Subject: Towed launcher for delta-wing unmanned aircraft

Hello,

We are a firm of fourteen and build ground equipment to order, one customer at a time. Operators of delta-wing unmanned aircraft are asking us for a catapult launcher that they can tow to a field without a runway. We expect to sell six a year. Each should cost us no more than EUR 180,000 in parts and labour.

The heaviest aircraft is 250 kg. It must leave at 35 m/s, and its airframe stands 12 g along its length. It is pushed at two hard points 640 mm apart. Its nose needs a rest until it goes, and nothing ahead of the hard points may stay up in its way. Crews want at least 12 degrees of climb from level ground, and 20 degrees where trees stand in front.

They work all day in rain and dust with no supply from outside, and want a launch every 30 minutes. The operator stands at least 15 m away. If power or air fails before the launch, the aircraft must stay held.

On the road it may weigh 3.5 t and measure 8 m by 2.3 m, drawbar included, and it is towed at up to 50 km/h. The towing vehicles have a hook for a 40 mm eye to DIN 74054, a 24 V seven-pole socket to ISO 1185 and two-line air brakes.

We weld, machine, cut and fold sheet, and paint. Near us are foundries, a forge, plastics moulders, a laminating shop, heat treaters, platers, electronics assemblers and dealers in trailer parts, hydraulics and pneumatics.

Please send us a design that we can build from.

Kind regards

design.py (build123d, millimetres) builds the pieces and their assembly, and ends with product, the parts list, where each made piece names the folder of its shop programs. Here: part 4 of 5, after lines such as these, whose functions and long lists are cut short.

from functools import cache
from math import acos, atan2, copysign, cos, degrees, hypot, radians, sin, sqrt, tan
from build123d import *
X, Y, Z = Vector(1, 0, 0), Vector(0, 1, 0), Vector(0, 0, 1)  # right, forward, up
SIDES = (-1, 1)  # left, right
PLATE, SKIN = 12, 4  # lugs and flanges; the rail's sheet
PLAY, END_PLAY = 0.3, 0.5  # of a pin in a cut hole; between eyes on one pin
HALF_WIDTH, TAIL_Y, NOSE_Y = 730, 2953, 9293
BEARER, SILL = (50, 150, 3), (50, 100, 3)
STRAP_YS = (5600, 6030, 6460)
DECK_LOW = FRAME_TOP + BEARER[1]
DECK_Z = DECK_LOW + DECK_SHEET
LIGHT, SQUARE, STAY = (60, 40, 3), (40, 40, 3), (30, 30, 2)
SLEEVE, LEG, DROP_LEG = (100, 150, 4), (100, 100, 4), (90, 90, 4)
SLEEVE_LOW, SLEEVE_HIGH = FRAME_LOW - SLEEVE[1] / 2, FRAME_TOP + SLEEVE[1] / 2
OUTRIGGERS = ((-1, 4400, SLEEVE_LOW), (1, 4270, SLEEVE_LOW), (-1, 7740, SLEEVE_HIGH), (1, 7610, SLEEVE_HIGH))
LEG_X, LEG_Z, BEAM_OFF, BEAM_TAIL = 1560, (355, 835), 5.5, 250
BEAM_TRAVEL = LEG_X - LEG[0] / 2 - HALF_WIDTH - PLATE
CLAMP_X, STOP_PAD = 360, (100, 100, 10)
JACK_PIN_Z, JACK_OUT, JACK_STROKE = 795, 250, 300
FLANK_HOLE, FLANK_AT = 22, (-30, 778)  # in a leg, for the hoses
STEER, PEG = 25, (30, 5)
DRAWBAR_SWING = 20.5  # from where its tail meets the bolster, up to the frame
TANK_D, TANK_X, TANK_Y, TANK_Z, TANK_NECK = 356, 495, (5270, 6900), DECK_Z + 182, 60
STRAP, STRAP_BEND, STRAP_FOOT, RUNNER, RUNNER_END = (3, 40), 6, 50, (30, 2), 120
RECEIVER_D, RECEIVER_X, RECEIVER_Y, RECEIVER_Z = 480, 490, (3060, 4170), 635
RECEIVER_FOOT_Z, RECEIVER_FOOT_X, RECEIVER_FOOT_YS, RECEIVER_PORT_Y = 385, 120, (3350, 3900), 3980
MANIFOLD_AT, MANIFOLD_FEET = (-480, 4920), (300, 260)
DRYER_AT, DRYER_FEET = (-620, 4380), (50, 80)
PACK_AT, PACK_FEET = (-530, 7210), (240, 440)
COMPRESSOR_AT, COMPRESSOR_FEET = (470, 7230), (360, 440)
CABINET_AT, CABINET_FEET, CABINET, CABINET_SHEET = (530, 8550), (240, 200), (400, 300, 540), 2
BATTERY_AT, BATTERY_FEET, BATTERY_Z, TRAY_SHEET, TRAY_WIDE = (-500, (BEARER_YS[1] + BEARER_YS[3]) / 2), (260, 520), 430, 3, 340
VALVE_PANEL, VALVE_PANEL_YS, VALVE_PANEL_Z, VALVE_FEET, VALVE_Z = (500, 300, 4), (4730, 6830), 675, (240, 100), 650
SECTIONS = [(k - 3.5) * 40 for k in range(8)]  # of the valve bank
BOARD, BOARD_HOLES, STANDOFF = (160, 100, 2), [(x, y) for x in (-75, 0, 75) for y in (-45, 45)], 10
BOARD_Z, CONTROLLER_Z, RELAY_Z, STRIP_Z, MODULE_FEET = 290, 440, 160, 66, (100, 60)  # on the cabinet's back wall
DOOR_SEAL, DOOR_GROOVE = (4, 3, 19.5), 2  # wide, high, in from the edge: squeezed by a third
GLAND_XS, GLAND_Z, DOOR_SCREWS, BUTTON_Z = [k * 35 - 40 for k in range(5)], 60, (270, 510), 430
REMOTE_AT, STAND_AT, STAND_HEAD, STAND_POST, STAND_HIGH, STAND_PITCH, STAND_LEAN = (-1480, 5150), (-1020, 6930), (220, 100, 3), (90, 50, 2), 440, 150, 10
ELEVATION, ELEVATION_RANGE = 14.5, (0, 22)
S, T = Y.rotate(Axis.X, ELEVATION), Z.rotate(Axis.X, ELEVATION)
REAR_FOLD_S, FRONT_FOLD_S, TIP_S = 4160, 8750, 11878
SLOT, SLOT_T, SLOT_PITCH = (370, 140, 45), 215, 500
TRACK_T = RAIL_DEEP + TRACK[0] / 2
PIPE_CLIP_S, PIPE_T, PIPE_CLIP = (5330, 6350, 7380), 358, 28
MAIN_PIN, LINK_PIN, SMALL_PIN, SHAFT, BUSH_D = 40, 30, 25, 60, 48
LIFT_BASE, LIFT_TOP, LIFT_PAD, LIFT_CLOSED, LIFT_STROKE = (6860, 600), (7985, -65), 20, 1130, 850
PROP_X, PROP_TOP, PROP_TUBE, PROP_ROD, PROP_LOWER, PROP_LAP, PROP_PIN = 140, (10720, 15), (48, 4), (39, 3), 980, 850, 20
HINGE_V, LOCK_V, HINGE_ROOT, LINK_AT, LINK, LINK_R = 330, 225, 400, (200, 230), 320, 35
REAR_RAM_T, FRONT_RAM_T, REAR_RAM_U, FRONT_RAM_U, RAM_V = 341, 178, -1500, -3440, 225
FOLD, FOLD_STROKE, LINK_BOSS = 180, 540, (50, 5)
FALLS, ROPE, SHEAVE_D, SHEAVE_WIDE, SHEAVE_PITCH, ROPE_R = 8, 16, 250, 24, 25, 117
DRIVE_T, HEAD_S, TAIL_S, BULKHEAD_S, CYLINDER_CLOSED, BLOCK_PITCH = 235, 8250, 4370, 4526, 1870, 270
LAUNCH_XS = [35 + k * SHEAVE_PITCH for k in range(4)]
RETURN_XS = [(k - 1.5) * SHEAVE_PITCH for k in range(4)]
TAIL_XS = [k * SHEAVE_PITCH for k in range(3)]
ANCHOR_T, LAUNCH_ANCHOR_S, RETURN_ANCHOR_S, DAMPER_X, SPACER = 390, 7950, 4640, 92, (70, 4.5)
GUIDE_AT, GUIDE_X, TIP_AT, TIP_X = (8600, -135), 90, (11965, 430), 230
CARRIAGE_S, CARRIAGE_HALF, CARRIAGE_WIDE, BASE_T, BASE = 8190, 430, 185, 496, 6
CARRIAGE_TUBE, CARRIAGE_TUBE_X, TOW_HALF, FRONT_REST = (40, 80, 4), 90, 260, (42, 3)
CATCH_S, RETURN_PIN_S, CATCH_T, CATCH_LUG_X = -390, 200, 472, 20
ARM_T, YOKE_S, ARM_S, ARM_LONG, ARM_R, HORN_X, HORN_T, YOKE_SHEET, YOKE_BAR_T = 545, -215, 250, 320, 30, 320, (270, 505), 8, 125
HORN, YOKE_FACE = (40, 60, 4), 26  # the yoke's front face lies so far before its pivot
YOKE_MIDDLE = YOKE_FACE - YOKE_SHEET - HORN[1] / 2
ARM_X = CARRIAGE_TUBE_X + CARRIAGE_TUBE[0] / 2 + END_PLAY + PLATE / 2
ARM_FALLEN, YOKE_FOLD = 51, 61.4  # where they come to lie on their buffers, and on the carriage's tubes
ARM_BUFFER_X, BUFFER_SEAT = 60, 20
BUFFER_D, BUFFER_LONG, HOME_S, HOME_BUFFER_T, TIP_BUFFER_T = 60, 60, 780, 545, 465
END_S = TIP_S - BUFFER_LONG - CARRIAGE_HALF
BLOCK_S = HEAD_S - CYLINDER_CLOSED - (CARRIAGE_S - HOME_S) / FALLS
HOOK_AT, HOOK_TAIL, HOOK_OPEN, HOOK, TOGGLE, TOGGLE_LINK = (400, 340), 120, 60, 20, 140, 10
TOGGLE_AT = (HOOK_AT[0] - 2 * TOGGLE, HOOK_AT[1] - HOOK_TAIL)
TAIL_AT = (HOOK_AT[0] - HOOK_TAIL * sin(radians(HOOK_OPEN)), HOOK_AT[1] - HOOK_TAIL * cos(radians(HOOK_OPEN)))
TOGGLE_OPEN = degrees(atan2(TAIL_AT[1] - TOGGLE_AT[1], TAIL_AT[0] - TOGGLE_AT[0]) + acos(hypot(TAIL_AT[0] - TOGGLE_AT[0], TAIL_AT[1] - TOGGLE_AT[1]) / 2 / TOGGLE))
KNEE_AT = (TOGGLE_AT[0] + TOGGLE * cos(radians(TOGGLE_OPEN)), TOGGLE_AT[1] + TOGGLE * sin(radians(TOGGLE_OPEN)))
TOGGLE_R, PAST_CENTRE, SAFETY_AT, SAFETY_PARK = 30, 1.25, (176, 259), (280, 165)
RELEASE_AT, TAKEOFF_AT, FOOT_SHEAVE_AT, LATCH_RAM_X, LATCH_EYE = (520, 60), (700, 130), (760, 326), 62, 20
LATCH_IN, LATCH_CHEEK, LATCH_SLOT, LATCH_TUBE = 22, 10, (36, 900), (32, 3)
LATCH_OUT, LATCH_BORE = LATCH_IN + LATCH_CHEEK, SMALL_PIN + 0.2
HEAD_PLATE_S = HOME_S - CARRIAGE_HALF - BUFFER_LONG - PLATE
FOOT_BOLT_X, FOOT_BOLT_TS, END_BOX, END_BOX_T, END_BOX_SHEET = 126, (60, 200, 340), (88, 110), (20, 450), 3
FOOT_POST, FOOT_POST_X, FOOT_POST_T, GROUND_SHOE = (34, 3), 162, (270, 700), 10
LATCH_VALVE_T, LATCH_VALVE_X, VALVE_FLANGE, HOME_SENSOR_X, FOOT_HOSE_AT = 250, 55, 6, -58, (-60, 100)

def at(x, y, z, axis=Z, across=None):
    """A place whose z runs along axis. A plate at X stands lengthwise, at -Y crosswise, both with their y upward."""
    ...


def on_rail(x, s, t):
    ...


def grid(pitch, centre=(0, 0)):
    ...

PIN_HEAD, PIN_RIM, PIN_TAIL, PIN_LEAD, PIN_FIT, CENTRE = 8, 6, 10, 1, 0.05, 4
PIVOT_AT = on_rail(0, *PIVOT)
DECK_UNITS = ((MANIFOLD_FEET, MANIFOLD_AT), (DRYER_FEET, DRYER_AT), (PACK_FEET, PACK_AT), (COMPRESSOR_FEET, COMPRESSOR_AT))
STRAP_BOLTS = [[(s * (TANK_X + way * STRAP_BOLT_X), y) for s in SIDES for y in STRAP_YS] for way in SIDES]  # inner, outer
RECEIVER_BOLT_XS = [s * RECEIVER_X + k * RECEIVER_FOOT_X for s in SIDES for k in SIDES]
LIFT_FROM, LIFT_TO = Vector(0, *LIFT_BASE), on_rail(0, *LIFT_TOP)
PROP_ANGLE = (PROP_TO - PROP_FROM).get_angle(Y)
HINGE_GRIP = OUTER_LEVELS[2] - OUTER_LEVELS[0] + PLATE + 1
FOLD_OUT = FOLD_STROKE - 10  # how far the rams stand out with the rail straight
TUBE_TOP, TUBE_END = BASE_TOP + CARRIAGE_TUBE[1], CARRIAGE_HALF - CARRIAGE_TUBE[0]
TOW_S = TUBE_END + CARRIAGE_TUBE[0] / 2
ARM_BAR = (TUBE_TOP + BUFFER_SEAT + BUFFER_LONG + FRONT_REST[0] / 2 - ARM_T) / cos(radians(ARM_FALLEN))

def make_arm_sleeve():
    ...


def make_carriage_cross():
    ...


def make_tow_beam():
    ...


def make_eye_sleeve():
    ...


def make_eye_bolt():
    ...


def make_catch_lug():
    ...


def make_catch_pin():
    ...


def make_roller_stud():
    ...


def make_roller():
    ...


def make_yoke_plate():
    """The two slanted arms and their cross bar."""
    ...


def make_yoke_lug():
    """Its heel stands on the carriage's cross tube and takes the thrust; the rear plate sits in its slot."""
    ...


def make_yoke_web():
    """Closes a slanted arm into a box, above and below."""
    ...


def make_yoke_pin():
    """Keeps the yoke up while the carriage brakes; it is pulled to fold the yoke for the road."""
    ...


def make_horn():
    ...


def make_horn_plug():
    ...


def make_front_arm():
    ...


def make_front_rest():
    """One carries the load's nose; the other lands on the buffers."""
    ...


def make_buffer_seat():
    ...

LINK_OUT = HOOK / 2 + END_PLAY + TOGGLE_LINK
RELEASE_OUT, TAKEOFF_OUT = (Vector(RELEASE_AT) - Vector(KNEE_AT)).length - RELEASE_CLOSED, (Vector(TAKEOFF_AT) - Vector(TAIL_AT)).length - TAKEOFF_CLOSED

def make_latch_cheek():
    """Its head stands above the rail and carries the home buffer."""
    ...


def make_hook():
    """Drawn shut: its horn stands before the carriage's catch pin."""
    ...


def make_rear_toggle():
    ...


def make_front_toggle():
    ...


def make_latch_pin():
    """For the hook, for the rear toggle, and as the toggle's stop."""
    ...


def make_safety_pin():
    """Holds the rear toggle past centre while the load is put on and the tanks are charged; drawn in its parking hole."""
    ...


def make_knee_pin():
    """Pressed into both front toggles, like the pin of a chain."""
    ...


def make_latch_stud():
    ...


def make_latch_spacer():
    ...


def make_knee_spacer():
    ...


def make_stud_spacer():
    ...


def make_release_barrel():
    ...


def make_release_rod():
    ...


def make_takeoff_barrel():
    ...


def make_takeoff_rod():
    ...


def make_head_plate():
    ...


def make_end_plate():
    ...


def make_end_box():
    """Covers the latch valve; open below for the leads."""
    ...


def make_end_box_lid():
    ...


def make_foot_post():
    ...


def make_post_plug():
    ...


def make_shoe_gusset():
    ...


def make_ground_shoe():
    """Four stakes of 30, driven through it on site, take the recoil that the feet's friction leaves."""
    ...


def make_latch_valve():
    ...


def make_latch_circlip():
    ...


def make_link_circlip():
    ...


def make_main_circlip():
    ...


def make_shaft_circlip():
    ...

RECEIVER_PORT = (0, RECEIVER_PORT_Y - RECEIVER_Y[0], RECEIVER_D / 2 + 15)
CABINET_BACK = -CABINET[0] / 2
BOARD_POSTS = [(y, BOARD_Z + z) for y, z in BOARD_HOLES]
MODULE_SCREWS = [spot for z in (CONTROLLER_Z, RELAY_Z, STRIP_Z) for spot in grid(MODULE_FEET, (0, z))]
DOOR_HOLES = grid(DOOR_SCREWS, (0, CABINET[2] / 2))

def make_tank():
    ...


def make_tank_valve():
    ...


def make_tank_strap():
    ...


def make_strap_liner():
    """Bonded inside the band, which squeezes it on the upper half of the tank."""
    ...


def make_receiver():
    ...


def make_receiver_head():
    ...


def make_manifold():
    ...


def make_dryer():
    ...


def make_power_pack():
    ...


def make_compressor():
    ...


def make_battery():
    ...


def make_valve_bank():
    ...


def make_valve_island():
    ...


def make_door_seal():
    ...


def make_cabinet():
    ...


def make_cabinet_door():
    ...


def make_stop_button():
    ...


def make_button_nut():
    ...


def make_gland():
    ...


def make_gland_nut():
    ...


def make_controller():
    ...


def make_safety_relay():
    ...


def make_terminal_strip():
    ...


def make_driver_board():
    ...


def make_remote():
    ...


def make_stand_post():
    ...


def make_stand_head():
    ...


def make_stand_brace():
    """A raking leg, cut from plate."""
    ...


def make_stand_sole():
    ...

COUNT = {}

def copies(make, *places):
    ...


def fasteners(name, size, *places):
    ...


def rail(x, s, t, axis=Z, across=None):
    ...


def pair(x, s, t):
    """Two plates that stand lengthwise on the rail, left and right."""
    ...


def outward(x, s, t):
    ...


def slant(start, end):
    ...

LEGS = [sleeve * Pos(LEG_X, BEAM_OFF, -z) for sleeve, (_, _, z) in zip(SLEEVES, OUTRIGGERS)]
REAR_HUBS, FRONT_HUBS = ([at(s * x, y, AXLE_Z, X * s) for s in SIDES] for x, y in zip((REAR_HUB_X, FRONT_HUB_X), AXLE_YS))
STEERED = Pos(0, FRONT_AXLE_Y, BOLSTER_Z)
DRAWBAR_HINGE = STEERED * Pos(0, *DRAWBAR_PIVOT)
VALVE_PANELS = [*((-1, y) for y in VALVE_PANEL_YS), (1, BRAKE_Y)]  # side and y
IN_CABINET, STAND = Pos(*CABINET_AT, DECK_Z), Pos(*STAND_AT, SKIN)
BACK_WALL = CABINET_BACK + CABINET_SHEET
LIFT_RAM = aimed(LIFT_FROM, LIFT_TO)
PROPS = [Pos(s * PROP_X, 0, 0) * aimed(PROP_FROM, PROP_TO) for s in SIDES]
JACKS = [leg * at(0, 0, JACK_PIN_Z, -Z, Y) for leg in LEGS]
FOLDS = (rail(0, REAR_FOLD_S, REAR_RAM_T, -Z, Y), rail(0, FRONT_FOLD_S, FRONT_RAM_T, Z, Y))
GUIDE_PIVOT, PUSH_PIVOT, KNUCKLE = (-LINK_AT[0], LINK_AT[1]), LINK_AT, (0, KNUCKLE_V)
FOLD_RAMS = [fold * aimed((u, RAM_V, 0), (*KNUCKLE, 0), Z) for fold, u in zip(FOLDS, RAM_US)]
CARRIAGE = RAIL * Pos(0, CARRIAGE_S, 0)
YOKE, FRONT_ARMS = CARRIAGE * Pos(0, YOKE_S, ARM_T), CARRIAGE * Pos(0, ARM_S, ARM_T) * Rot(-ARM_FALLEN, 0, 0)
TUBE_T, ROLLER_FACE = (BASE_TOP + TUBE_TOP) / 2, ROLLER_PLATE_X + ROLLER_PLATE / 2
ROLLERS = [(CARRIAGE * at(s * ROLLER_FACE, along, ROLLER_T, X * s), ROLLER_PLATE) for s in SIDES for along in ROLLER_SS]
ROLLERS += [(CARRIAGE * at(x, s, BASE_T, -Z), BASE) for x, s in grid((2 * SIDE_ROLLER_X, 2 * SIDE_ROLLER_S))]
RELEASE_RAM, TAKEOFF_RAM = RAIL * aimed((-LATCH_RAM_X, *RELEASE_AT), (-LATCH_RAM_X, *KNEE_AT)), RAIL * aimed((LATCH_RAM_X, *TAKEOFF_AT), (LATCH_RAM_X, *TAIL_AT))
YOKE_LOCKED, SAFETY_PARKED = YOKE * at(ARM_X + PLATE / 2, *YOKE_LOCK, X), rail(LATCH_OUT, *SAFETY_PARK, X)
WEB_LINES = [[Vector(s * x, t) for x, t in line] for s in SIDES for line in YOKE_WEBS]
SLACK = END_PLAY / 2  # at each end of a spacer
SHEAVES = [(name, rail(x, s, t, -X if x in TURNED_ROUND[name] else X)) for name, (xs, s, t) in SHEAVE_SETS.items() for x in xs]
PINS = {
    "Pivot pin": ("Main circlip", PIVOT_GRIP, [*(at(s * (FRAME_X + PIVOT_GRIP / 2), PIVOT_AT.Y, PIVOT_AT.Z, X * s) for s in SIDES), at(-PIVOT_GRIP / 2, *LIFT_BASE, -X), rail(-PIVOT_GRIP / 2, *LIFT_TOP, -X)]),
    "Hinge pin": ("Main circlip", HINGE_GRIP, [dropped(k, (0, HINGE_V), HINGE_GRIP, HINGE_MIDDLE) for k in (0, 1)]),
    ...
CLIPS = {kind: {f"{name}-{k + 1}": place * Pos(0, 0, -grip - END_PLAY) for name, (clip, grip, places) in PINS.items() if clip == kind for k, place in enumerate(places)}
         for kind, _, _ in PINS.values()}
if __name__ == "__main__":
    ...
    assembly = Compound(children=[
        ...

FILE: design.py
        *copies(make_arm_sleeve, *outward(CARRIAGE_TUBE_X - CARRIAGE_TUBE[0] / 2, CARRIAGE_S + YOKE_S, ARM_T)),  # Arm sleeve
        *copies(make_carriage_cross, CARRIAGE * at(-CARRIAGE_WIDE, -TUBE_END - CARRIAGE_TUBE[0] / 2, TUBE_T, X)),  # Carriage cross
        *copies(make_tow_beam, CARRIAGE * at(-TOW_HALF, TOW_S, TUBE_T, X)),  # Tow beam
        *copies(make_buffer_seat, CARRIAGE * Pos(0, TOW_S, TUBE_TOP + BUFFER_SEAT / 2)),  # Buffer seat
        *copies(make_eye_sleeve, *[CARRIAGE * at(s * TIP_X, TUBE_END, TUBE_T, Y) for s in SIDES]),  # Eye sleeve
        *copies(make_eye_bolt, *[CARRIAGE * at(s * TIP_X, CARRIAGE_HALF, TUBE_T, Y) for s in SIDES]),  # Eye bolt
        *fasteners("Eye nut", "ISO10511 M16", *[CARRIAGE * at(s * TIP_X, TUBE_END, TUBE_T, -Y) for s in SIDES]),  # Eye nut
        *copies(make_catch_lug, *[place for s in (CATCH_S, RETURN_PIN_S) for place in pair(CATCH_LUG_X, CARRIAGE_S + s, CATCH_T)]),  # Catch lug
        *copies(make_catch_pin, *[CARRIAGE * at(0, s, CATCH_T, X) for s in (CATCH_S, RETURN_PIN_S)]),  # Catch pin
        *copies(make_roller_stud, *[place for place, _ in ROLLERS]),  # Roller stud
        *copies(make_roller, *[place for place, _ in ROLLERS]),  # Roller
        *fasteners("Roller nut", "ISO10511 M20x1.5", *[place * at(0, 0, -grip, -Z) for place, grip in ROLLERS]),  # Roller nut
        *copies(make_yoke_lug, *[YOKE * at(s * ARM_X, 0, 0, X) for s in SIDES]),  # Yoke lug
        *copies(make_yoke_plate, *[YOKE * at(0, YOKE_MIDDLE + k * (HORN[1] + YOKE_SHEET) / 2, 0, -Y) for k in SIDES]),  # Yoke plate
        *copies(make_yoke_web, *[YOKE * at(0, YOKE_MIDDLE, 0, -Y) * Pos((a + b) / 2) * slant(tuple(a), tuple(b)) * Rot(90, 0, 0) for a, b in WEB_LINES]),  # Yoke web
        *copies(make_yoke_pin, YOKE_LOCKED),  # Yoke pin
        *copies(make_horn, *[YOKE * Pos(s * HORN_X, YOKE_MIDDLE, HORN_T[0]) for s in SIDES]),  # Horn
        *copies(make_horn_plug, *[YOKE * Pos(s * HORN_X, YOKE_MIDDLE, HORN_T[1]) for s in SIDES]),  # Horn plug
        *copies(make_front_arm, *[FRONT_ARMS * at(s * ARM_X, 0, 0, X) for s in SIDES]),  # Front arm
        *copies(make_front_rest, *[FRONT_ARMS * at(PLATE / 2 - ARM_X, 0, t, X) for t in (ARM_LONG, ARM_BAR)]),  # Front rest
        *fasteners("Arm bolt", "ISO4017 M20x80", *[place for s in (YOKE_S, ARM_S) for place in outward(ARM_X + PLATE / 2 + END_PLAY, CARRIAGE_S + s, ARM_T)]),  # Arm bolt
        *fasteners("Arm nut", "ISO10511 M20", *[CARRIAGE * at(k * (CARRIAGE_TUBE_X - CARRIAGE_TUBE[0] / 2), s, ARM_T, -X * k) for s in (YOKE_S, ARM_S) for k in SIDES]),  # Arm nut

        *copies(make_end_plate, rail(0, -PLATE / 2, 0, -Y)),  # End plate
        *copies(make_latch_cheek, *pair(LATCH_IN + LATCH_CHEEK / 2, 0, 0)),  # Latch cheek
        *copies(make_head_plate, rail(0, HEAD_PLATE_S + PLATE / 2, HOME_BUFFER_T, -Y)),  # Head plate
        *copies(make_hook, rail(0, *HOOK_AT, X) * Rot(0, 0, -HOOK_OPEN)),  # Hook
        *copies(make_rear_toggle, rail(0, *TOGGLE_AT, X) * Rot(0, 0, TOGGLE_OPEN)),  # Rear toggle
        *copies(make_front_toggle, *[place * slant(KNEE_AT, TAIL_AT) for place in pair(LINK_OUT - TOGGLE_LINK / 2, *KNEE_AT)]),  # Front toggle
        *copies(make_latch_pin, *PINS["Latch pin"][2]),  # Latch pin
        *copies(make_safety_pin, SAFETY_PARKED),  # Safety pin
        *copies(make_knee_pin, *PINS["Knee pin"][2]),  # Knee pin
        *copies(make_latch_stud, *PINS["Latch stud"][2]),  # Latch stud
        *copies(make_latch_spacer, *[place for spot in (HOOK_AT, TOGGLE_AT) for place in outward(HOOK / 2 + SLACK, *spot)]),  # Latch spacer
        *copies(make_knee_spacer, *[rail(s * (LINK_OUT + SLACK), *spot, X * s) for s, spot in zip(SIDES, (KNEE_AT, TAIL_AT))]),  # Knee spacer
        *copies(make_stud_spacer, *[rail(s * (LATCH_OUT + SLACK), *spot, X * s) for s, spot in zip(SIDES, (RELEASE_AT, TAKEOFF_AT))]),  # Stud spacer
        *copies(make_release_barrel, RELEASE_RAM),  # Release barrel
        *copies(make_release_rod, RELEASE_RAM * Pos(0, 0, RELEASE_OUT + 1)),  # Release rod
        *copies(make_takeoff_barrel, TAKEOFF_RAM),  # Takeoff barrel
        *copies(make_takeoff_rod, TAKEOFF_RAM * Pos(0, 0, TAKEOFF_OUT + 1)),  # Takeoff rod
        *copies(make_latch_valve, rail(0, -PLATE, LATCH_VALVE_T, -Y)),  # Latch valve
        *fasteners("Valve screw", "ISO4762 M8x20", *[rail(s * LATCH_VALVE_X, -PLATE - VALVE_FLANGE, LATCH_VALVE_T, -Y) for s in SIDES]),  # Valve screw
        *copies(make_end_box, rail(0, -PLATE, END_BOX_T[0], -Y)),  # End box
        *copies(make_end_box_lid, rail(0, -PLATE, END_BOX_T[1] + END_BOX_SHEET / 2)),  # End box lid
        *fasteners("End screw", "ISO4762 M12x30", *[rail(s * FOOT_BOLT_X, -PLATE - END_BOX_SHEET, t, -Y) for s in SIDES for t in FOOT_BOLT_TS]),  # End screw
        *copies(make_foot_post, *[rail(s * FOOT_POST_X, -PLATE - FOOT_POST[0] / 2, FOOT_POST_T[0]) for s in SIDES]),  # Foot post
        *copies(make_post_plug, *[rail(s * FOOT_POST_X, -PLATE - FOOT_POST[0] / 2, FOOT_POST_T[1]) for s in SIDES]),  # Post plug
        *copies(make_shoe_gusset, *pair(FOOT_POST_X, 0, 0)),  # Shoe gusset
        *copies(make_ground_shoe, Pos(0, 0, GROUND_SHOE / 2)),  # Ground shoe
        *copies(make_latch_circlip, *CLIPS["Latch circlip"].values()),  # Latch circlip
        *copies(make_link_circlip, *CLIPS["Link circlip"].values()),  # Link circlip
        *copies(make_main_circlip, *CLIPS["Main circlip"].values()),  # Main circlip
        *copies(make_shaft_circlip, *CLIPS["Shaft circlip"].values()),  # Shaft circlip

        *copies(make_tank, *[at(s * TANK_X, TANK_Y[0], TANK_Z, Y) for s in SIDES]),  # Tank
        *copies(make_tank_valve, *[at(s * TANK_X, TANK_Y[0], TANK_Z, Y) for s in SIDES]),  # Tank valve
        *copies(make_tank_strap, *[Pos(s * TANK_X, y, TANK_Z) for s in SIDES for y in STRAP_YS]),  # Tank strap
        *copies(make_strap_liner, *[Pos(s * TANK_X, y, TANK_Z) for s in SIDES for y in STRAP_YS]),  # Strap liner
        *fasteners("Strap bolt", "ISO4017 M10x20", *[Pos(*spot, DECK_Z + STRAP[0]) for spot in STRAP_BOLTS[0]]),  # Strap bolt
        *fasteners("Sill bolt", "ISO4017 M10x120", *[Pos(*spot, DECK_Z + STRAP[0]) for spot in STRAP_BOLTS[1]]),  # Sill bolt
        *fasteners("Strap nut", "ISO10511 M10", *[at(*spot, z, -Z) for row, z in zip(STRAP_BOLTS, (DECK_LOW, DECK_LOW - SILL[1])) for spot in row]),  # Strap nut
        *copies(make_receiver, *[Pos(s * RECEIVER_X, RECEIVER_Y[0], RECEIVER_Z) for s in SIDES]),  # Receiver
        *copies(make_receiver_head, *[Pos(s * RECEIVER_X, RECEIVER_PORT_Y, RECEIVER_Z + RECEIVER_PORT[2]) for s in SIDES]),  # Receiver head
        *fasteners("Receiver bolt", "ISO4017 M12x55", *[at(x, y, RECEIVER_FOOT_Z - LIGHT[1], -Z) for x in RECEIVER_BOLT_XS for y in RECEIVER_FOOT_YS]),  # Receiver bolt
        *copies(make_manifold, Pos(*MANIFOLD_AT, DECK_Z)),  # Manifold
        *copies(make_dryer, Pos(*DRYER_AT, DECK_Z)),  # Dryer
        *copies(make_power_pack, Pos(*PACK_AT, DECK_Z)),  # Power pack
        *copies(make_compressor, Pos(*COMPRESSOR_AT, DECK_Z)),  # Compressor
        *fasteners("Deck bolt", "ISO4017 M10x20", *[at(*spot, DECK_LOW, -Z) for pitch, centre in (*DECK_UNITS, (CABINET_FEET, CABINET_AT)) for spot in grid(pitch, centre)]),  # Deck bolt
        *copies(make_battery, Pos(*BATTERY_AT, BATTERY_Z)),  # Battery
        *fasteners("Battery bolt", "ISO4017 M10x20", *[at(*spot, BATTERY_Z - TRAY_SHEET, -Z) for spot in grid(BATTERY_FEET, BATTERY_AT)]),  # Battery bolt
        *copies(make_valve_island, at(-HALF_WIDTH - VALVE_PANEL[2], VALVE_PANEL_YS[0], VALVE_Z, -X, -Y)),  # Valve island
        *copies(make_valve_bank, at(-HALF_WIDTH - VALVE_PANEL[2], VALVE_PANEL_YS[1], VALVE_Z, -X, -Y)),  # Valve bank
        *fasteners("Panel bolt", "ISO4017 M10x20", *[at(s * HALF_WIDTH, *spot, -X * s) for s, y in VALVE_PANELS for spot in grid(VALVE_FEET, (y, VALVE_Z))]),  # Panel bolt
        *copies(make_cabinet, IN_CABINET),  # Cabinet
        *fasteners("Cabinet nut", "ISO10511 M10", *[IN_CABINET * Pos(*spot, CABINET_SHEET) for spot in grid(CABINET_FEET)]),  # Cabinet nut
        *copies(make_door_seal, IN_CABINET * at(-CABINET_BACK - DOOR_GROOVE, 0, 0, X)),  # Door seal
        *copies(make_cabinet_door, IN_CABINET * at(CABINET_SHEET / 2 - CABINET_BACK, 0, 0, X)),  # Cabinet door
        *fasteners("Door screw", "ISO4762 M6x12", *[IN_CABINET * at(CABINET_SHEET - CABINET_BACK, *spot, X) for spot in DOOR_HOLES]),  # Door screw
        *copies(make_stop_button, IN_CABINET * at(CABINET_SHEET - CABINET_BACK, 0, BUTTON_Z, X)),  # Stop button
        *copies(make_button_nut, IN_CABINET * at(-CABINET_BACK, 0, BUTTON_Z, -X)),  # Button nut
        *copies(make_gland, *[IN_CABINET * at(x, CABINET[1] / 2, GLAND_Z, Y) for x in GLAND_XS]),  # Gland
        *copies(make_gland_nut, *[IN_CABINET * at(x, CABINET[1] / 2 - CABINET_SHEET, GLAND_Z, -Y) for x in GLAND_XS]),  # Gland nut
        *copies(make_controller, IN_CABINET * at(BACK_WALL, 0, CONTROLLER_Z, X)),  # Controller
        *copies(make_safety_relay, IN_CABINET * at(BACK_WALL, 0, RELAY_Z, X)),  # Safety relay
        *copies(make_terminal_strip, IN_CABINET * at(BACK_WALL, 0, STRIP_Z, X)),  # Terminal strip
        *fasteners("Module screw", "ISO7045 M4x10", *[IN_CABINET * at(CABINET_BACK, *spot, -X) for spot in MODULE_SCREWS]),  # Module screw
        *fasteners("Standoff", "STANDOFF M3x10", *[IN_CABINET * at(CABINET_BACK, *spot, X) for spot in BOARD_POSTS]),  # Standoff
        *copies(make_driver_board, IN_CABINET * at(CABINET_BACK + STANDOFF, 0, BOARD_Z, X)),  # Driver board
        *fasteners("Board screw", "ISO7045 M3x6", *[IN_CABINET * at(CABINET_BACK + STANDOFF + BOARD[2], *spot, X) for spot in BOARD_POSTS]),  # Board screw
        *copies(make_remote, Pos(*REMOTE_AT, 0)),  # Remote
        *copies(make_stand_sole, STAND * Pos(0, 0, -SKIN / 2)),  # Stand sole
        *copies(make_stand_post, *[STAND * Pos(0, k * STAND_PITCH / 2, 0) for k in SIDES]),  # Stand post
        *copies(make_stand_brace, STAND * at(STAND_POST[0] / 2, 0, 0, -Y)),  # Stand brace

        *copies(make_stand_head, STAND * at(-STAND_POST[0] / 2, 0, STAND_HIGH + STAND_HEAD[1] / 2, X)),  # Stand head
    ])

    # ------------------------------------------------------------ order of assembly, with the joins and bodies that each step makes

    JOINS, BODY, JOINTS = [], {}, []

    def c(name, *numbers):
        """The copies of a piece, or those with these numbers."""
        return [f"{name}-{k}" for k in numbers or range(1, COUNT[name] + 1)]

    def way_of(place):
        return place.z_axis.direction

    def put(names, way=None, travel=300, body=None, **joins):
        """One step, along one way or a list of moves. Weld, press and clamp name the partners, which are taken in turn."""
        for kind, partners in joins.items():
            JOINS.extend([names[k % len(names)], partners[k % len(partners)], kind] for k in range(max(len(names), len(partners))))
        BODY.update({name: body for name in names if body})
        if isinstance(way, list):
            return {"put": names, "path": [list(move) for move in way]}
        return {"put": names} if way is None else {"put": names, "from": list(way), "travel": travel}

    def two(name, way, travel=300, first=1, each=1, **words):
        """The left copies from the left and the right ones from the right: way is the right-hand one."""
        ways = (Vector(-way.X, way.Y, way.Z), way)
        return [put(c(name, *range(first + k * each, first + (k + 1) * each)), ways[k], travel, **{w: v if w == "body" else [v[k % len(v)]] for w, v in words.items()}) for k in (0, 1)]

    def members(steps):
        return [name for step in steps for name in (members(step["steps"]) if "group" in step else step["put"]) if name[0] != "@"]

    def group(name, steps, way=None, travel=300, body=None):
        """Built aside, then put in as one."""
        BODY.update({copy: body for copy in members(steps) if body and copy not in BODY})
        return [{"group": name, "steps": steps}, put(["@" + name], way, travel)]

    def pinned(name, k=1, body=None, **joins):
        """A headed pin, then its circlip."""
        kind, grip, places = PINS[name]
        copy, way = f"{name}-{k}", way_of(places[k - 1])
        return [put([copy], way, grip + PIN_TAIL + 2, body, **joins), put(c(kind, list(CLIPS[kind]).index(copy) + 1), -way, PIN_TAIL + 5, body)]

    def joint(name, kind, on, moves, place, axis, **words):
        JOINTS.append({"name": name, "type": kind, "on": on, "moves": moves, "at": list(place), "axis": list(axis), **words})

    def sheaves(which, on, way, travel, pick=slice(None)):
        """Each sheave of a set gets its bearing, and is then put in."""
        steps = []
        for k, place in [(k + 1, place) for k, (name, place) in enumerate(SHEAVES) if name == which][pick]:
            name = f"sheave {k}"
            joint(name, "hinge", on, name, place.position, X)
            steps += group(name, [put(c("Sheave", k)), put(c("Outer race", k) + c("Inner race", k), way_of(place), 30)], way, travel)
            BODY.update({f"Sheave-{k}": name, f"Outer race-{k}": name, f"Inner race-{k}": on})
            JOINS.append([f"Outer race-{k}", f"Sheave-{k}", "press"])
        return steps

    def hinge_half(first, hinge_side, lock_side, hinge_way):
        """Three hinge plates and three lock lugs on one end of a section."""
        numbers, flange = range(first, first + 3), c("Fold flange", (first + 2) // 3) * 3
        return [put(c("Hinge plate", *numbers), hinge_way, weld=c(hinge_side) * 3 + flange), put(c("Lock lug", *numbers), -hinge_way, weld=c(lock_side) * 3 + flange)]

    def bushes(first):
        return [put(c("Hinge bush", k), T, 20, press=c("Hinge plate", k)) for k in range(first, first + 3)]

    def axle_steps(k, name, hubs):
        numbers = (2 * k + 1, 2 * k + 2)
        return [put(c(name) + c(hubs)), put(c("Leaf spring", *numbers), Z), put(c("Spring plate", *numbers), Z), put(c("U bolt", *range(4 * k + 1, 4 * k + 5)), -Z, 150),
                put(c("U bolt nut", *range(8 * k + 1, 8 * k + 9)), Z, 30)]

    def spring_bolts(k):
        return [*two("Spring bolt", X, 95, 4 * k + 1, 2), *two("Spring nut", -X, 35, 4 * k + 1, 2)]

    def wheel_steps(k, on, hubs, bolts, rims):
        steps = []
        for side, s in enumerate(SIDES):
            name = f"{('rear', 'front')[k]} {('left', 'right')[side]} wheel"
            joint(name, "hinge", on, name, (REAR_HUBS, FRONT_HUBS)[k][side].position, X)
            BODY[f"{hubs}-{side + 1}"] = name
            steps += [put(c("Rim", n + side) + c("Tyre", n + side), X * s, 400, name) for n in rims] + [put(c(bolts, *range(5 * side + 1, 5 * side + 6)), X * s, 60, name)]
        return steps

    def outrigger(k):
        (s, y, z), corner = OUTRIGGERS[k - 1], CORNERS[k - 1]
        beam, foot, out = f"{corner} outrigger", f"{corner} foot", X * s
        joint(beam, "slide", "chassis", beam, (s * CLAMP_X, y, z), out, range=[-BEAM_TRAVEL, 0], holds_by=c("Clamp screw", k) + c("Outrigger beam", k))
        joint(f"{corner} jack", "slide", beam, foot, JACKS[k - 1].position, -Z, range=[-JACK_OUT, JACK_STROKE - JACK_OUT])
        drop = [put(c("Foot top", k)), put(c("Drop leg", k), Z, weld=c("Foot top", k)), put(c("Foot ring", k), -Z, weld=c("Foot top", k)), put(c("Foot sole", k), -Z, weld=c("Foot ring", k)),
                put(c("Jack barrel", k) + c("Jack rod", k), Z, 500), put(c("Foot bolt", k), -Z, 120)]
        BODY[f"Jack barrel-{k}"] = beam
        steps = [put(c("Outrigger beam", k)), put(c("Stop pad", k), -Y * s, weld=c("Outrigger beam", k)), put(c("Leg", k), out, weld=c("Outrigger beam", k)), put(c("Leg cap", k), Z, weld=c("Leg", k)),
                 *group(foot, drop, -Z, 500, foot), put(c("Jack bolt", k), Y * s, 140), put(c("Jack nut", k), -Y * s, 40)]
        return [*group(beam, steps, out, 520, beam), put(c("Clamp screw", k), [-Y * s * 40, -Z * 700] if k > 2 else -Y * s, 40)]

    def sleeve(k, way):
        """Stiffened on the bench, then welded to both frame rails."""
        this, (s, _, _) = c("Sleeve", k), OUTRIGGERS[k - 1]
        JOINS.extend([*this, rail_copy, "weld"] for rail_copy in (REAR_RAILS if k < 3 else FRONT_RAILS))
        return group(f"sleeve {k}", [put(this), put(c("Clamp nut", k), -Y * s, 30, weld=this), put(c("Sleeve collar", k), X * s, 30, weld=this), put(c("Sleeve pad", k), -Z, 30, weld=this),
                                     *(put(c("Sleeve doubler", 2 * k - 1 + n), Y * s * side, 30, weld=this) for n, side in enumerate(SIDES))], way)

    def fold_steps(k, name, near, far, out):
        """Links, ram and pins of one fold; the ram is pinned to the near section."""
        guide, push, ram, rod = (f"{name} {part}" for part in ("guide link", "push link", "ram", "ram rod"))
        fold, kind = FOLDS[k], name.capitalize()
        spot = lambda uv: (fold * Pos(*uv)).position
        joint(guide, "hinge", near, guide, spot(GUIDE_PIVOT), T)
        joint(push, "hinge", far, push, spot(PUSH_PIVOT), T)
        joint(ram, "hinge", near, ram, FOLD_RAMS[k].position, T)
        joint(rod, "slide", ram, rod, FOLD_RAMS[k].position, way_of(FOLD_RAMS[k]), range=[-FOLD_OUT, FOLD_STROKE - FOLD_OUT])
        joint(f"{name} lock", "slide", near, f"{name} lock pin", spot((0, -LOCK_V)), T, range=[0, LOCK_PIN_OUT], comes_out=True)
        LOOPS.extend({"between": [body, guide], "at": list(spot(KNUCKLE)), "axis": list(T)} for body in (push, rod))
        links = []
        for body, boss, first in ((push, "Push link boss", 4 * k + 3), (guide, "Guide link boss", 4 * k + 1)):
            pair_of = [put(c(boss, k + 1)), *(put(c("Fold link", first + n), way_of(fold) * s, 50, weld=c(boss, k + 1)) for n, s in enumerate(SIDES))]
            links += group(body, pair_of, out, 500, body)
        steps = [*pinned("Hinge pin", k + 1, "middle"), *links, *pinned("Link pin", 3 * k + 1, far), *pinned("Guide link pin", k + 1, near),
                 put(c(f"{kind} ram barrel") + c(f"{kind} ram rod"), out), *pinned("Link pin", 3 * k + 3, near), *pinned("Link pin", 3 * k + 2, guide),
                 put(c("Lock pin", k + 1), T, LOCK_PIN_OUT, f"{name} lock pin")]
        BODY.update({f"{kind} ram barrel-1": ram, f"{kind} ram rod-1": rod})
        return steps

    def prop_steps(k, s):
        name = f"{('left', 'right')[k - 1]} prop"
        joint(name, "hinge", "chassis", name, PROPS[k - 1].position, X, range=[-PROP_ANGLE, 0], after=UNPINNED, holds_by=c("Prop pin", k) + c("Prop rod", k))
        joint(f"{name} pin", "slide", "front", f"{name} pin", on_rail(s * PROP_X, *PROP_TOP), X * s, range=[0, PROP_PIN_OUT], comes_out=True)
        steps = [put(c("Prop tube", k)), put(c("Prop rod", k), way_of(PROPS[k - 1]), PROP_LAP + 10), put(c("Prop bolt", k), X * s, 70), put(c("Prop nut", k), -X * s, 25)]
        return [*group(name, steps, Z, 300, name), put(c("Prop pivot bolt", k), X * s, 95), put(c("Prop pivot nut", k), -X * s, 35)]

    PROP_PIN_OUT, LOCK_PIN_OUT = 90, HINGE_GRIP + 3 * PIN_TAIL
    SHUT = -TOGGLE_OPEN - PAST_CENTRE
    CORNERS, LOOPS = ("rear left", "rear right", "front left", "front right"), []
    UNPINNED, UNLOCKED = {"left prop pin": PROP_PIN_OUT, "right prop pin": PROP_PIN_OUT}, {"rear lock": LOCK_PIN_OUT, "front lock": LOCK_PIN_OUT}
    STOWED = {**UNPINNED, "left prop": -PROP_ANGLE, "right prop": -PROP_ANGLE}
    LEVEL, SET = {**STOWED, **UNLOCKED, "elevation": -ELEVATION}, {"elevation": 0, "rear fold": 0, "front fold": 0}
    joint("steering", "hinge", "chassis", "bolster", STEERED.position, Z, range=[-STEER, STEER])
    joint("drawbar", "hinge", "bolster", "drawbar", DRAWBAR_HINGE.position, X, range=[0, DRAWBAR_SWING])
    joint("elevation", "hinge", "chassis", "middle", PIVOT_AT, X, range=[end - ELEVATION for end in ELEVATION_RANGE], after=STOWED)
    joint("lift ram", "hinge", "chassis", "lift ram", LIFT_FROM, X)
    LIFT_OUT = (LIFT_TO - LIFT_FROM).length - LIFT_CLOSED
    joint("lift rod", "slide", "lift ram", "lift rod", LIFT_FROM, way_of(LIFT_RAM), range=[-LIFT_OUT, LIFT_STROKE - LIFT_OUT])
    joint("rear fold", "hinge", "middle", "rear", on_rail(HINGE_V, REAR_FOLD_S, REAR_RAM_T), T, range=[0, FOLD], after=LEVEL)
    joint("front fold", "hinge", "middle", "front", on_rail(-HINGE_V, FRONT_FOLD_S, FRONT_RAM_T), T, range=[0, FOLD], after=LEVEL)
    joint("carriage", "slide", "middle", "carriage", on_rail(0, CARRIAGE_S, TRACK_T), S, range=[HOME_S - CARRIAGE_S, END_S - CARRIAGE_S])
    joint("piston", "slide", "middle", "block", on_rail(0, BLOCK_S, DRIVE_T), -S, range=[(HOME_S - CARRIAGE_S) / FALLS, (END_S - CARRIAGE_S) / FALLS])
    joint("yoke", "hinge", "carriage", "yoke", YOKE.position, -X, range=[0, YOKE_FOLD], after={"yoke lock": PROP_PIN_OUT})
    joint("yoke lock", "slide", "carriage", "yoke pin", YOKE_LOCKED.position, X, range=[0, PROP_PIN_OUT], comes_out=True)
    joint("safety pin", "slide", "rear", "safety pin", SAFETY_PARKED.position, X, range=[0, PROP_PIN_OUT], comes_out=True)
    joint("front arms", "hinge", "carriage", "front arms", FRONT_ARMS.position, X, range=[0, ARM_FALLEN], holds_by="hand")  # raised by hand; braking throws them forward
    joint("latch", "hinge", "rear", "rear toggle", on_rail(0, *TOGGLE_AT), X, range=[SHUT, 0])
    joint("hook", "hinge", "rear", "hook", on_rail(0, *HOOK_AT), X)
    joint("knee", "hinge", "rear toggle", "front toggle", on_rail(0, *KNEE_AT), X)
    joint("release cylinder", "hinge", "rear", "release cylinder", RELEASE_RAM.position, X)
    joint("release rod", "slide", "release cylinder", "release rod", RELEASE_RAM.position, way_of(RELEASE_RAM), range=[-RELEASE_OUT - 1, 0])
    joint("takeoff damper", "hinge", "rear", "takeoff damper", TAKEOFF_RAM.position, X)
    joint("takeoff rod", "slide", "takeoff damper", "takeoff rod", TAKEOFF_RAM.position, way_of(TAKEOFF_RAM), range=[-TAKEOFF_OUT - 1, 1])
    LOOPS += [{"between": bodies, "at": list(place), "axis": list(X)} for bodies, place in (
        (["lift rod", "middle"], LIFT_TO), (["hook", "front toggle"], on_rail(0, *TAIL_AT)),
        (["release rod", "front toggle"], on_rail(-LATCH_RAM_X, *KNEE_AT)), (["takeoff rod", "front toggle"], on_rail(LATCH_RAM_X, *TAIL_AT)))]
    for k, (place, _) in enumerate(ROLLERS, 1):
        joint(f"roller {k}", "hinge", "carriage", f"roller {k}", (place * Pos(0, 0, 23)).position, way_of(place))
        BODY[f"Roller-{k}"] = f"roller {k}"
    BODY.update({"Launch barrel-1": "middle", "Lift barrel-1": "lift ram", "Lift rod-1": "lift rod", "Release barrel-1": "release cylinder", "Release rod-1": "release rod",
                 "Takeoff barrel-1": "takeoff damper", "Takeoff rod-1": "takeoff rod"})

    # Bolts are class 10.9, and those in tapped holes are set with thread locker.
    REAR_RAILS, FRONT_RAILS, DECK = c("Frame rail", 1, 2), c("Frame rail", 3, 4), c("Deck")
    chassis = [  # MIG welded in a jig, with the deck bonded on, then painted
        put(REAR_RAILS), put(FRONT_RAILS, Y, weld=REAR_RAILS),
        put(c("Frame cross", 1, 2), Z, weld=[*REAR_RAILS, *REAR_RAILS[::-1]]), put(c("Frame cross", 3, 4), Z, weld=[*FRONT_RAILS, *FRONT_RAILS[::-1]]),
        put(c("Lift base lug"), Y, weld=c("Frame cross", 3)), put(c("Pedestal"), Z, weld=REAR_RAILS),
        put(c("Rear hanger"), -Z, weld=c("Frame rail", 1, 1, 1, 1, 2, 2, 2, 2)), put(c("Turntable plate"), -Z, weld=FRONT_RAILS),
        *sleeve(1, -Z), *sleeve(2, -Z), *sleeve(3, Z), *sleeve(4, Z), put(c("Stub bearer"), Z, weld=c("Frame rail", 1, 3, 4, 3, 4, 4)),
        put(c("Bearer", 1, 2, 3), Z, weld=REAR_RAILS * 3), put(c("Bearer", 4, 5, 6), Z, weld=FRONT_RAILS * 3),
        put(c("Battery tray"), -Z, weld=c("Bearer", 2, 4)),
        put(c("Rear sill"), Z, weld=c("Bearer", 1, 1, 2, 2, 3, 3, 4, 4) + c("Sleeve", 4, 4)), put(c("Front sill"), Z, weld=c("Bearer", 5, 5, 6, 6) + c("Sleeve", 3, 3)),
        put(c("Sill sleeve"), Z, 120, weld=c("Rear sill", 1, 1, 1, 2, 2, 2)),
        put(c("Receiver hanger"), -Z, weld=REAR_RAILS), put(c("Receiver bearer"), -Z, weld=c("Receiver hanger", 1, 3, 2, 4)), put(c("Side guard"), Z, weld=c("Receiver bearer", 1, 1, 2, 2)),
        put(c("Bearer sleeve"), -Z, 60, weld=c("Receiver bearer")), put(c("Rear panel"), -Y, weld=REAR_RAILS),
        put(c("Valve panel", 1, 2), -X, weld=c("Rear sill", 1)), put(c("Valve panel", 3), X, weld=c("Rear sill", 2)), put(c("Coupling plate"), -Z, weld=c("Bearer", 6)),
        put(c("Rest post"), Z, weld=c("Bearer", 5, 5, 5) + c("Sleeve", 4)), put(c("Prop base lug"), Z, weld=c("Bearer", 6)), put(c("Marker post"), Z, weld=c("Bearer", 6)),
        put(DECK, Z, 500, glue=c("Rear sill") + c("Front sill") + c("Bearer") + c("Stub bearer")), put(c("Tank runner") + c("Prop rest"), Z, glue=DECK),
        put(c("Left rest arm") + c("Rest bar") + c("Right rest arm"), Z, weld=c("Rest post", 1, 2, 3)), put(c("Side rest"), Z, weld=c("Rest post", 4)),
        put(c("Lamp"), -Y, 40), put(c("Lamp nut"), Y, 30), put(c("Grommet"), Z, 30), *(put(c("Runner plug", *range(k, k + 4)), Y * s, 30, press=c("Tank runner")) for k, s in zip((1, 5), SIDES)),
    ]
    JOINS += [[stub, sill, "weld"] for stub, sill in zip(c("Stub bearer"), c("Rear sill", 1, 1, 2, 1, 2) + c("Front sill", 2))]
    bolster = [
        put(c("Bolster")), put(c("Front hanger"), -Z, weld=c("Bolster")), put(c("Steering peg"), Z, weld=c("Bolster")), put(c("Drawbar lug"), -Z, weld=c("Bolster")),
        put(c("Mudguard stay"), Z, weld=c("Bolster")), put(c("Mudguard"), Z, weld=c("Mudguard stay", 1, 1, 2, 2)),
        *group("drawbar", [put(c("Drawbar")), put(c("Drawbar sleeve"), X, 90, weld=c("Drawbar")), put(c("Towing eye"), Y, weld=c("Drawbar"))], -Z, body="drawbar"), *pinned("Link pin", 7),
    ]
    front_gear = [put(c("Bolster bolt"), -Z, 60), *group("front axle", axle_steps(1, "Front axle", "Front hub"), -Z), *spring_bolts(1)]
    BODY.update({copy: "bolster" for copy in members(front_gear) + c("Turntable lower")})
    cabinet = [
        put(c("Cabinet")), put(c("Standoff"), -X, 20, press=c("Cabinet")), put(c("Gland"), Y, 30), put(c("Gland nut"), -Y, 30),
        put(c("Controller") + c("Safety relay") + c("Terminal strip"), X, 420),
        put(c("Module screw"), -X, 20), put(c("Driver board"), X, 420), put(c("Board screw"), X, 20),
    ]
    equipment = [
        *(put(c(name), Z, 500) for name in ("Manifold", "Dryer", "Power pack", "Compressor")), *group("cabinet", cabinet, Z), put(c("Deck bolt", 5, 6, 7, 8), [-Z * 160, -X * 300]), put(c("Deck bolt", 1, 2, 3, 4, *range(9, 21)), -Z, 700), put(c("Cabinet nut"), Z, 25),
        put(c("Door seal"), X, 20, glue=c("Cabinet")), *group("door", [put(c("Cabinet door")), put(c("Stop button"), X, 60), put(c("Button nut"), -X, 60)], X), put(c("Door screw"), X, 20),
        put(c("Valve island") + c("Valve bank"), -X), put(c("Panel bolt", *range(1, 9)), X, 30), put(c("Battery"), -X, 500), put(c("Battery bolt"), -Z, 30),
        put(c("Brake unit"), X), put(c("Panel bolt", 9, 10, 11, 12), -X, 30), put(c("Trailer socket") + c("Air coupling"), Y, 150), put(c("Coupling screw"), Y, 30), put(c("Coupling nut"), -Y, 30),
        *(step for k in (1, 2) for step in group(f"tank {k}", [put(c("Tank", k)), put(c("Tank valve", k), -Y, 40)], Z)),
        put(c("Strap liner"), Z, 400, clamp=c("Tank", 1, 1, 1, 2, 2, 2)), put(c("Tank strap"), Z, 400, glue=c("Strap liner")),
        put(c("Strap bolt") + c("Sill bolt"), Z, 130), put(c("Strap nut"), -Z, 25),
    ]
    receivers = [put(c("Receiver"), Z, 600), put(c("Receiver bolt"), -Z, 60), put(c("Receiver head"), Z, 40)]
    block_steps = [
        put(c("Launch barrel") + c("Launch rod")), put(c("Block shaft", 1), X), *sheaves("launch", "block", -X, 150, slice(3, None, -1)), *sheaves("launch", "block", X, 150, slice(4, None)),
        put(c("Block cheek", 1), -X, 30, press=c("Block shaft")), put(c("Block shaft", 2), X, 30), put(c("Block spacer", 1), X), *sheaves("return", "block", X, 220), put(c("Block spacer", 2), X, 120),
        put(c("Block cheek", 2), X, 30, press=c("Block shaft")), *two("Block shoe", X, 30), *two("Shoe screw", X, 30, each=4),
    ]
    LEFT, RIGHT = c("Middle left side"), c("Middle right side")
    middle = [
        put(c("Middle tray")), put(c("Bulkhead"), T, 500), put(c("Floor rib"), T, 500, weld=c("Middle tray")),
        *group("middle left", [put(LEFT), put(c("Guide bar", 1, 2), X, weld=LEFT), put(c("Anchor pad"), -T, weld=LEFT), put(c("Rope anchor"), -T, weld=c("Anchor pad", 1, 1, 2))], -X),
        *group("middle right", [put(RIGHT), put(c("Guide bar", 3, 4), -X, weld=RIGHT)], X),
        put(c("Fold flange", 2), -S, weld=c("Middle tray") + LEFT + RIGHT), put(c("Fold flange", 3), S, weld=c("Middle tray") + LEFT + RIGHT),
        put(c("Middle track"), T, weld=LEFT + RIGHT), *two("Head doubler", X, weld=LEFT + RIGHT), *two("Tail doubler", X, weld=LEFT + RIGHT),
        put(c("Saddle plate") + c("Lift pad") + c("Guide cheek"), -T, weld=c("Middle tray")), put(c("Saddle rib"), -X, weld=c("Saddle plate") * 3 + LEFT * 3),
        put(c("Saddle gusset"), X, weld=c("Saddle plate") * 3 + c("Middle tray") * 3), put(c("Trunnion"), -T, weld=c("Saddle plate")), put(c("Lift top lug"), -T, weld=c("Lift pad")),
        put(c("Rope keeper"), -T, weld=c("Guide cheek")),
        *hinge_half(4, "Middle right side", "Middle left side", X), *hinge_half(7, "Middle left side", "Middle right side", -X),
        put(c("Pad packer"), -X, weld=c("Middle tray")), put(c("Ram pad", 2), -X, weld=LEFT + c("Pad packer")), put(c("Ram lug", 3, 4), -X, weld=c("Ram pad", 2)),
        *bushes(4), *bushes(7), *two("Trunnion bush", X, 40, press=c("Trunnion")), put(c("Pipe clip"), -X, 30), put(c("Clip screw"), -X, 50),
        put(c("Clip nut"), [X * 60, T * (SLOT_T - PIPE_T), -S * 200, -X * 200]), put(c("Oil store"), [T * 130, S * 4300]), put(c("Store screw"), -T, 30), put(c("End damper"), S, 4400),
        *sheaves("tail", "middle", -S, 400), put(c("Left tail spacer") + c("Right tail spacer"), -S, 400), *pinned("Head shaft", 2),
        *group("block", block_steps, S, 4200, "block"), *sheaves("head", "middle", S, 700), put(c("Head spacer"), S, 700), *pinned("Head shaft"),
        *sheaves("guide", "middle", -S, 300), put(c("Guide spacer"), -S), *pinned("Guide shaft"),
    ]
    JOINS += [[a, b, "weld"] for a, b in ((*LEFT, *RIGHT), *((name, "Middle tray-1") for name in (*LEFT, *RIGHT, "Bulkhead-1")), ("Bulkhead-1", *LEFT), *((name, *RIGHT) for name in c("Bulkhead") + c("Anchor pad")))]
    LEFT, RIGHT, TRAY, RIBS = c("Rear left side"), c("Rear right side"), c("Rear tray"), c("Rear rib") + c("Hinge rib")
    rear = [
        put(TRAY), put(RIBS, T, 500, weld=TRAY), put(LEFT, -X, weld=TRAY + RIBS),
        put(c("Splice packer", 1), [X * 200, T * 500]), put(c("Splice plate", 1), [X * 200, T * 500]), put(c("Splice bolt", *range(1, 9)), -X, 30),
        put(c("Splice plate", 2), [-X * 30, T * 500]), put(c("Splice packer", 2), X, 30), put(RIGHT, X, weld=TRAY + LEFT + RIBS), put(c("Splice bolt", *range(9, 17)), X, 30),
        put(c("Foot flange"), -S, weld=TRAY + LEFT + RIGHT), put(c("Fold flange", 1), S, weld=TRAY + LEFT + RIGHT), put(c("Rear track"), T, weld=LEFT + RIGHT),
        *hinge_half(1, "Rear right side", "Rear left side", X), put(c("Ram pad", 1), X, weld=RIGHT), put(c("Ram lug", 1, 2), X, weld=c("Ram pad", 1)), put(c("Wing bracket"), X, weld=RIGHT), *bushes(1), put(c("Lead grommet"), T, 20),
        put(c("Sensor", 3), T, 70), put(c("Sensor nut", 3), -T, 60),
    ]
    LEFT, RIGHT, TRAY = c("Front left side"), c("Front right side"), c("Front tray")
    front = [
        put(TRAY), put(c("Front rib"), T, 500, weld=TRAY), put(LEFT, -X, weld=TRAY + c("Front rib")), put(RIGHT, X, weld=TRAY + LEFT + c("Front rib")),
        put(c("Fold flange", 4), -S, weld=TRAY + LEFT + RIGHT), put(c("Tip plate"), S, weld=TRAY + LEFT + RIGHT), put(c("Front track"), T, weld=LEFT + RIGHT),
        *two("Tip cheek", X, weld=LEFT + RIGHT), put(c("Sensor post"), S, weld=c("Tip plate")), put(c("Prop top lug"), -T, weld=TRAY),
        *hinge_half(10, "Front left side", "Front right side", -X), *bushes(10),
        put(c("Buffer", 2), -S, 30), put(c("Sensor", 2), -S, 70), put(c("Sensor nut", 2), S, 30), put(c("Tip spacer"), S), *sheaves("tip", "front", S, 300), *pinned("Tip shaft"),
    ]
    BASE_PLATE = c("Carriage base")
    yoke = [put(c("Yoke plate", 1)), put(c("Yoke lug"), -T, weld=c("Yoke plate", 1)), put(c("Horn") + c("Yoke web"), S, weld=c("Yoke plate", 1)),
            put(c("Yoke plate", 2), S, weld=c("Yoke lug") + c("Horn") + c("Yoke web")), put(c("Horn plug"), T, 30, press=c("Horn"))]
    carriage = [
        put(BASE_PLATE), put(c("Catch lug"), -T, weld=BASE_PLATE), put(c("Catch pin"), X, 60, press=c("Catch lug", 1, 3, 2, 4)),
        put(c("Roller plate"), -T, weld=BASE_PLATE), put(c("Bumper plate"), -T, weld=BASE_PLATE + c("Roller plate")),
        put(c("Carriage tube"), T, weld=BASE_PLATE), *two("Arm sleeve", X, 50, weld=c("Carriage tube")), put(c("Carriage cross") + c("Tow beam"), T, weld=BASE_PLATE * 2 + c("Carriage tube", 1, 1, 2, 2)),
        *(put(c("Roller stud", k) + c("Roller", k), way_of(place), 60) for k, (place, _) in enumerate(ROLLERS, 1)),
        *(put(c("Roller nut", *range(k, k + 4)), [-X * s * 27, -T * 100]) for k, s in zip((1, 5), SIDES)), put(c("Roller nut", 9, 10, 11, 12), T, 40),
        put(c("Eye sleeve"), S, 50, weld=c("Tow beam")), put(c("Eye bolt"), S, 75), put(c("Eye nut"), -S, 30),
        *group("yoke", yoke, T, 200, "yoke"), put(c("Buffer seat"), T, 30, weld=c("Tow beam")), put(c("Buffer", 3, 4), T, 30),
        *group("front arms", [put(c("Front arm", 1)), put(c("Front rest"), X, 30, weld=c("Front arm", 1)), put(c("Front arm", 2), X, 30, weld=c("Front rest"))], T, 200, "front arms"),
        put(c("Arm bolt", 1, 3), -X, 85), put(c("Arm bolt", 2, 4), X, 85), *(put(c("Arm nut", k, k + 2), [-X * s * 30, -S * 120, T * 300]) for k, s in enumerate(SIDES, 1)),
        put(c("Yoke pin"), X, PROP_PIN_OUT, "yoke pin"),
    ]
    END = c("End plate")
    latch_pins = [pinned("Knee pin", k, "front toggle", press=c("Front toggle")) for k in (1, 2)] + [pinned("Latch stud", k) for k in (1, 2)]
    latch = [
        put(END), put(c("Latch cheek"), S, weld=END), put(c("Head plate"), S, 30, weld=c("Latch cheek")), put(c("Foot post") + c("Shoe gusset"), -S, weld=END), put(c("Ground shoe"), -Z, weld=c("Shoe gusset")),
        put(c("Hook"), -T, 500, "hook"), put(c("Latch spacer", 1, 2), T), *pinned("Latch pin", 1),
        put(c("Rear toggle"), -T, 400, "rear toggle"), put(c("Latch spacer", 3, 4), -T), *pinned("Latch pin", 2), put(c("Front toggle"), -T, 400, "front toggle"),
        *(pin_step for pin_step, _ in latch_pins),
        *(step for k, s, name in ((1, -1, "Release"), (2, 1, "Takeoff")) for step in (
            put(c("Knee spacer", k), X * s, 80, "front toggle"), put(c("Stud spacer", k), X * s, 80), put(c(f"{name} barrel") + c(f"{name} rod"), X * s, 80))),
        *(clip_step for _, clip_step in latch_pins), *pinned("Latch pin", 3), put(c("Safety pin"), X, PROP_PIN_OUT, "safety pin"), put(c("Post plug"), T, 30, press=c("Foot post")),
        *sheaves("foot", "rear", T, 300), put(c("Foot spacer"), T), *pinned("Foot shaft"),
        put(c("Buffer", 1), S, 30), put(c("Sensor", 1), S, 70), put(c("Sensor nut", 1), -S, 60), put(c("Latch valve"), -S, 60), put(c("Valve screw"), -S, 30),
    ]
    stand = [put(c("Stand sole")), put(c("Stand post") + c("Stand brace"), Z, weld=c("Stand sole")), put(c("Stand head"), Z, weld=c("Stand post") + c("Stand brace"))]
    order = [
        *chassis, *equipment, *(step for k in range(1, 5) for step in outrigger(k)),
        put(c("Turntable lower") + c("Turntable upper"), -Z), put(c("Turntable bolt"), -Z, 80), *group("bolster", bolster, -Z, body="bolster"), *front_gear,
        *group("rear axle", axle_steps(0, "Rear axle", "Rear hub"), -Z), *spring_bolts(0),
        *wheel_steps(0, "chassis", "Rear hub", "Rear wheel bolt", (1, 5)), *wheel_steps(1, "bolster", "Front hub", "Front wheel bolt", (3,)),
        *receivers, put(c("Lift barrel") + c("Lift rod"), way_of(LIFT_RAM), 900), *pinned("Pivot pin", 3),
        *group("middle", middle, T, 600, "middle"), *pinned("Pivot pin", 1), *pinned("Pivot pin", 2), *pinned("Pivot pin", 4, "middle"),
        *prop_steps(1, -1), *prop_steps(2, 1), *group("front", front, S, 300, "front"), *fold_steps(1, "front", "middle", "front", -X),
        *group("rear", rear, -S, 150, "rear"), *fold_steps(0, "rear", "rear", "middle", X),
        *group("carriage", carriage, -S, CARRIAGE_S + CARRIAGE_HALF + 100, "carriage"), *group("latch", latch, -S, 1000, "rear"),
        *group("end box", [put(c("End box")), put(c("End box lid"), T, weld=c("End box"))], -S, 200, "rear"), put(c("End screw"), -S, 40, "rear"),
        put(c("Prop pin", 1), -X, PROP_PIN_OUT, "left prop pin"), put(c("Prop pin", 2), X, PROP_PIN_OUT, "right prop pin"), *group("stand", stand, -X), put(c("Remote"), Z),
    ]
    bodies = {"chassis": []}
    for copy, body in BODY.items():
        bodies.setdefault(body, []).append(copy)

    # ------------------------------------------------------------ ropes, hoses and wires

    def on(body, *points):
        """Corners that a body carries; those of the rail are given as (x, s, t)."""
        return [(body, on_rail(*p) if body in ("rear", "middle", "front", "carriage", "block") else Vector(p)) for p in points]

    def run(d, finish, bend, corners, shift=(0, 0, 0)):
        """A cable along straights, round each corner at the bend's radius or the largest that fits."""
        points = [p + Vector(shift) for _, p in corners]
        ways, lengths = zip(*[((b - a).normalized(), (b - a).length) for a, b in zip(points, points[1:])])
        turns = [0, *(tan(radians(come.get_angle(go)) / 2) for come, go in zip(ways, ways[1:])), 0]
        stations = [(corners[0][0], points[0], ways[0])]
        for k in range(1, len(points) - 1):
            reach = turns[k] * min(bend, *(lengths[n] / (turns[n] + turns[n + 1]) for n in (k - 1, k)))
            stations += [(corners[k][0], points[k] - ways[k - 1] * reach, ways[k - 1]), (corners[k][0], points[k] + ways[k] * reach, ways[k])]
        stations.append((corners[-1][0], points[-1], ways[-1]))
        kept = [here for here, last in zip(stations, [None, *stations]) if last is None or (here[1] - last[1]).length > 1]
        return {"d": d, "finish": finish, "through": [[body, list(p), list(way)] for body, p, way in kept]}

    def twin(d, bend, corners, apart):
        return [run(d, HOSE, bend, corners, Vector(apart) * s / 2) for s in SIDES]

    def wrap(body, x, s, t, way, up=1):
        """Half a turn round a sheave, on its front (way 1) or its rear (way -1), upward or downward."""
        return on(body, *[(x, s + way * out, t + k * up * ROPE_R) for out, k in ((-60, -1), (ROPE_R, -1), (ROPE_R, 1), (-60, 1))])

    def launch_rope(s):
        """It is unhooked from the carriage for folding"""
        eye_at, low = (s * TIP_X, CARRIAGE_S + CARRIAGE_HALF + 62, TUBE_T), GUIDE_AT[1] - ROPE_R
        slack = on("front", (-280, 10900, 70), (-330, 9500, 175), (-300, 9230, 175), (-200, 8950, -120)) if s < 0 else on("front", (200, 10400, -10))
        corners = [*on("carriage", eye_at), *on("front", (s * TIP_X, 10300, 500 if s < 0 else 560)), *wrap("front", s * TIP_X, *TIP_AT, 1, -1), *slack,
                   *on("middle", (s * GUIDE_X, GUIDE_AT[0] + 60, low), (s * GUIDE_X, GUIDE_AT[0] - 10, low))]
        for x, inner in zip(LAUNCH_XS[::-1], LAUNCH_XS[-2::-1]):
            corners += wrap("block", s * x, BLOCK_S, DRIVE_T, -1) + wrap("middle", s * inner, HEAD_S, DRIVE_T, 1, -1)
        return run(ROPE, WHITE, ROPE_R, corners + wrap("block", s * LAUNCH_XS[0], BLOCK_S, DRIVE_T, -1) + on("middle", (s * LAUNCH_XS[0], LAUNCH_ANCHOR_S - 24, ANCHOR_T - 10)))

    def return_rope():
        under_pin = CATCH_T - (SMALL_PIN + ROPE) / 2
        corners = on("carriage", (0, CARRIAGE_S + RETURN_PIN_S, under_pin)) + wrap("rear", 0, *FOOT_SHEAVE_AT, -1, -1)
        for x, tail in zip(RETURN_XS, TAIL_XS):
            corners += wrap("block", x, BLOCK_S - BLOCK_PITCH, DRIVE_T, 1) + wrap("middle", tail, TAIL_S, DRIVE_T, -1, -1)
        return run(ROPE, WHITE, ROPE_R, corners + wrap("block", RETURN_XS[-1], BLOCK_S - BLOCK_PITCH, DRIVE_T, 1) + on("middle", (RETURN_XS[-1], RETURN_ANCHOR_S + 24, ANCHOR_T - 10)))

    def deck(*points):
        return on("chassis", *points)

    def port(body, place, *points):
        return [(body, (place * Pos(p)).position) for p in points]

    def from_bank(k, z, x=-290):
        """Down from section k of the valve bank, and in to the frame."""
        y = VALVE_PANEL_YS[1] + SECTIONS[k]
        return deck((BANK_X, y, VALVE_Z - 130), (BANK_X, y, z), (x, y, z))

    def jack_hoses(k):
        """Beside a rear beam, in a free length that hangs as a loop when it is pushed in; through the sleeve and the inside of a front one."""
        (s, y, z), beam = OUTRIGGERS[k], f"{CORNERS[k]} outrigger"
        y, end = y + s * BEAM_OFF, JACK_PIN_Z + 3
        if z == SLEEVE_LOW:
            lane, beside, (x, high) = s * 262, LEG[1] / 2 + 40, FLANK_AT
            way = from_bank(k, 480, lane) + deck((lane, 6600, 560), (lane, y + s * beside, 560), (s * 620, y + s * beside, 580))
            return twin(8, 40, way + port(beam, LEGS[k], (x, beside, 560), (x, beside, high), (x, 12, high)), (7, 7, 7))
        way = from_bank(k + 4, 490, -s * 560) + deck((-s * 560, y, 620), (-s * 800, y, 620), (-s * 800, y, z), (0, y, z)) + on(beam, (s * (LEG_X - 200), y, end))
        return twin(8, 60, way + on(beam, (s * (LEG_X - 22), y, end), (s * (LEG_X - 22), y, JACK_PIN_Z - 30)), (0, 10, 0))

    def from_gland(k, inside, *points):
        """From a unit in the cabinet, out through gland k."""
        x, y = GLAND_XS[k], 18 * k - 45
        drop = [] if inside == AT_STRIP else [(x, y, inside[1])]
        return port("chassis", IN_CABINET, (inside[0], y, inside[1]), *drop, (x, y, GLAND_Z), (x, 240 + 20 * k, GLAND_Z)) + deck(*points)

    def in_cabinet(d, y, start, end, out):
        """Stands out from the back wall, between two units."""
        return run(d, HOSE, 25, port("chassis", IN_CABINET, (start[0], y[0], start[1]), (BACK_WALL + out, y[0], start[1]), (BACK_WALL + out, y[1], end[1]), (end[0], y[1], end[1])))
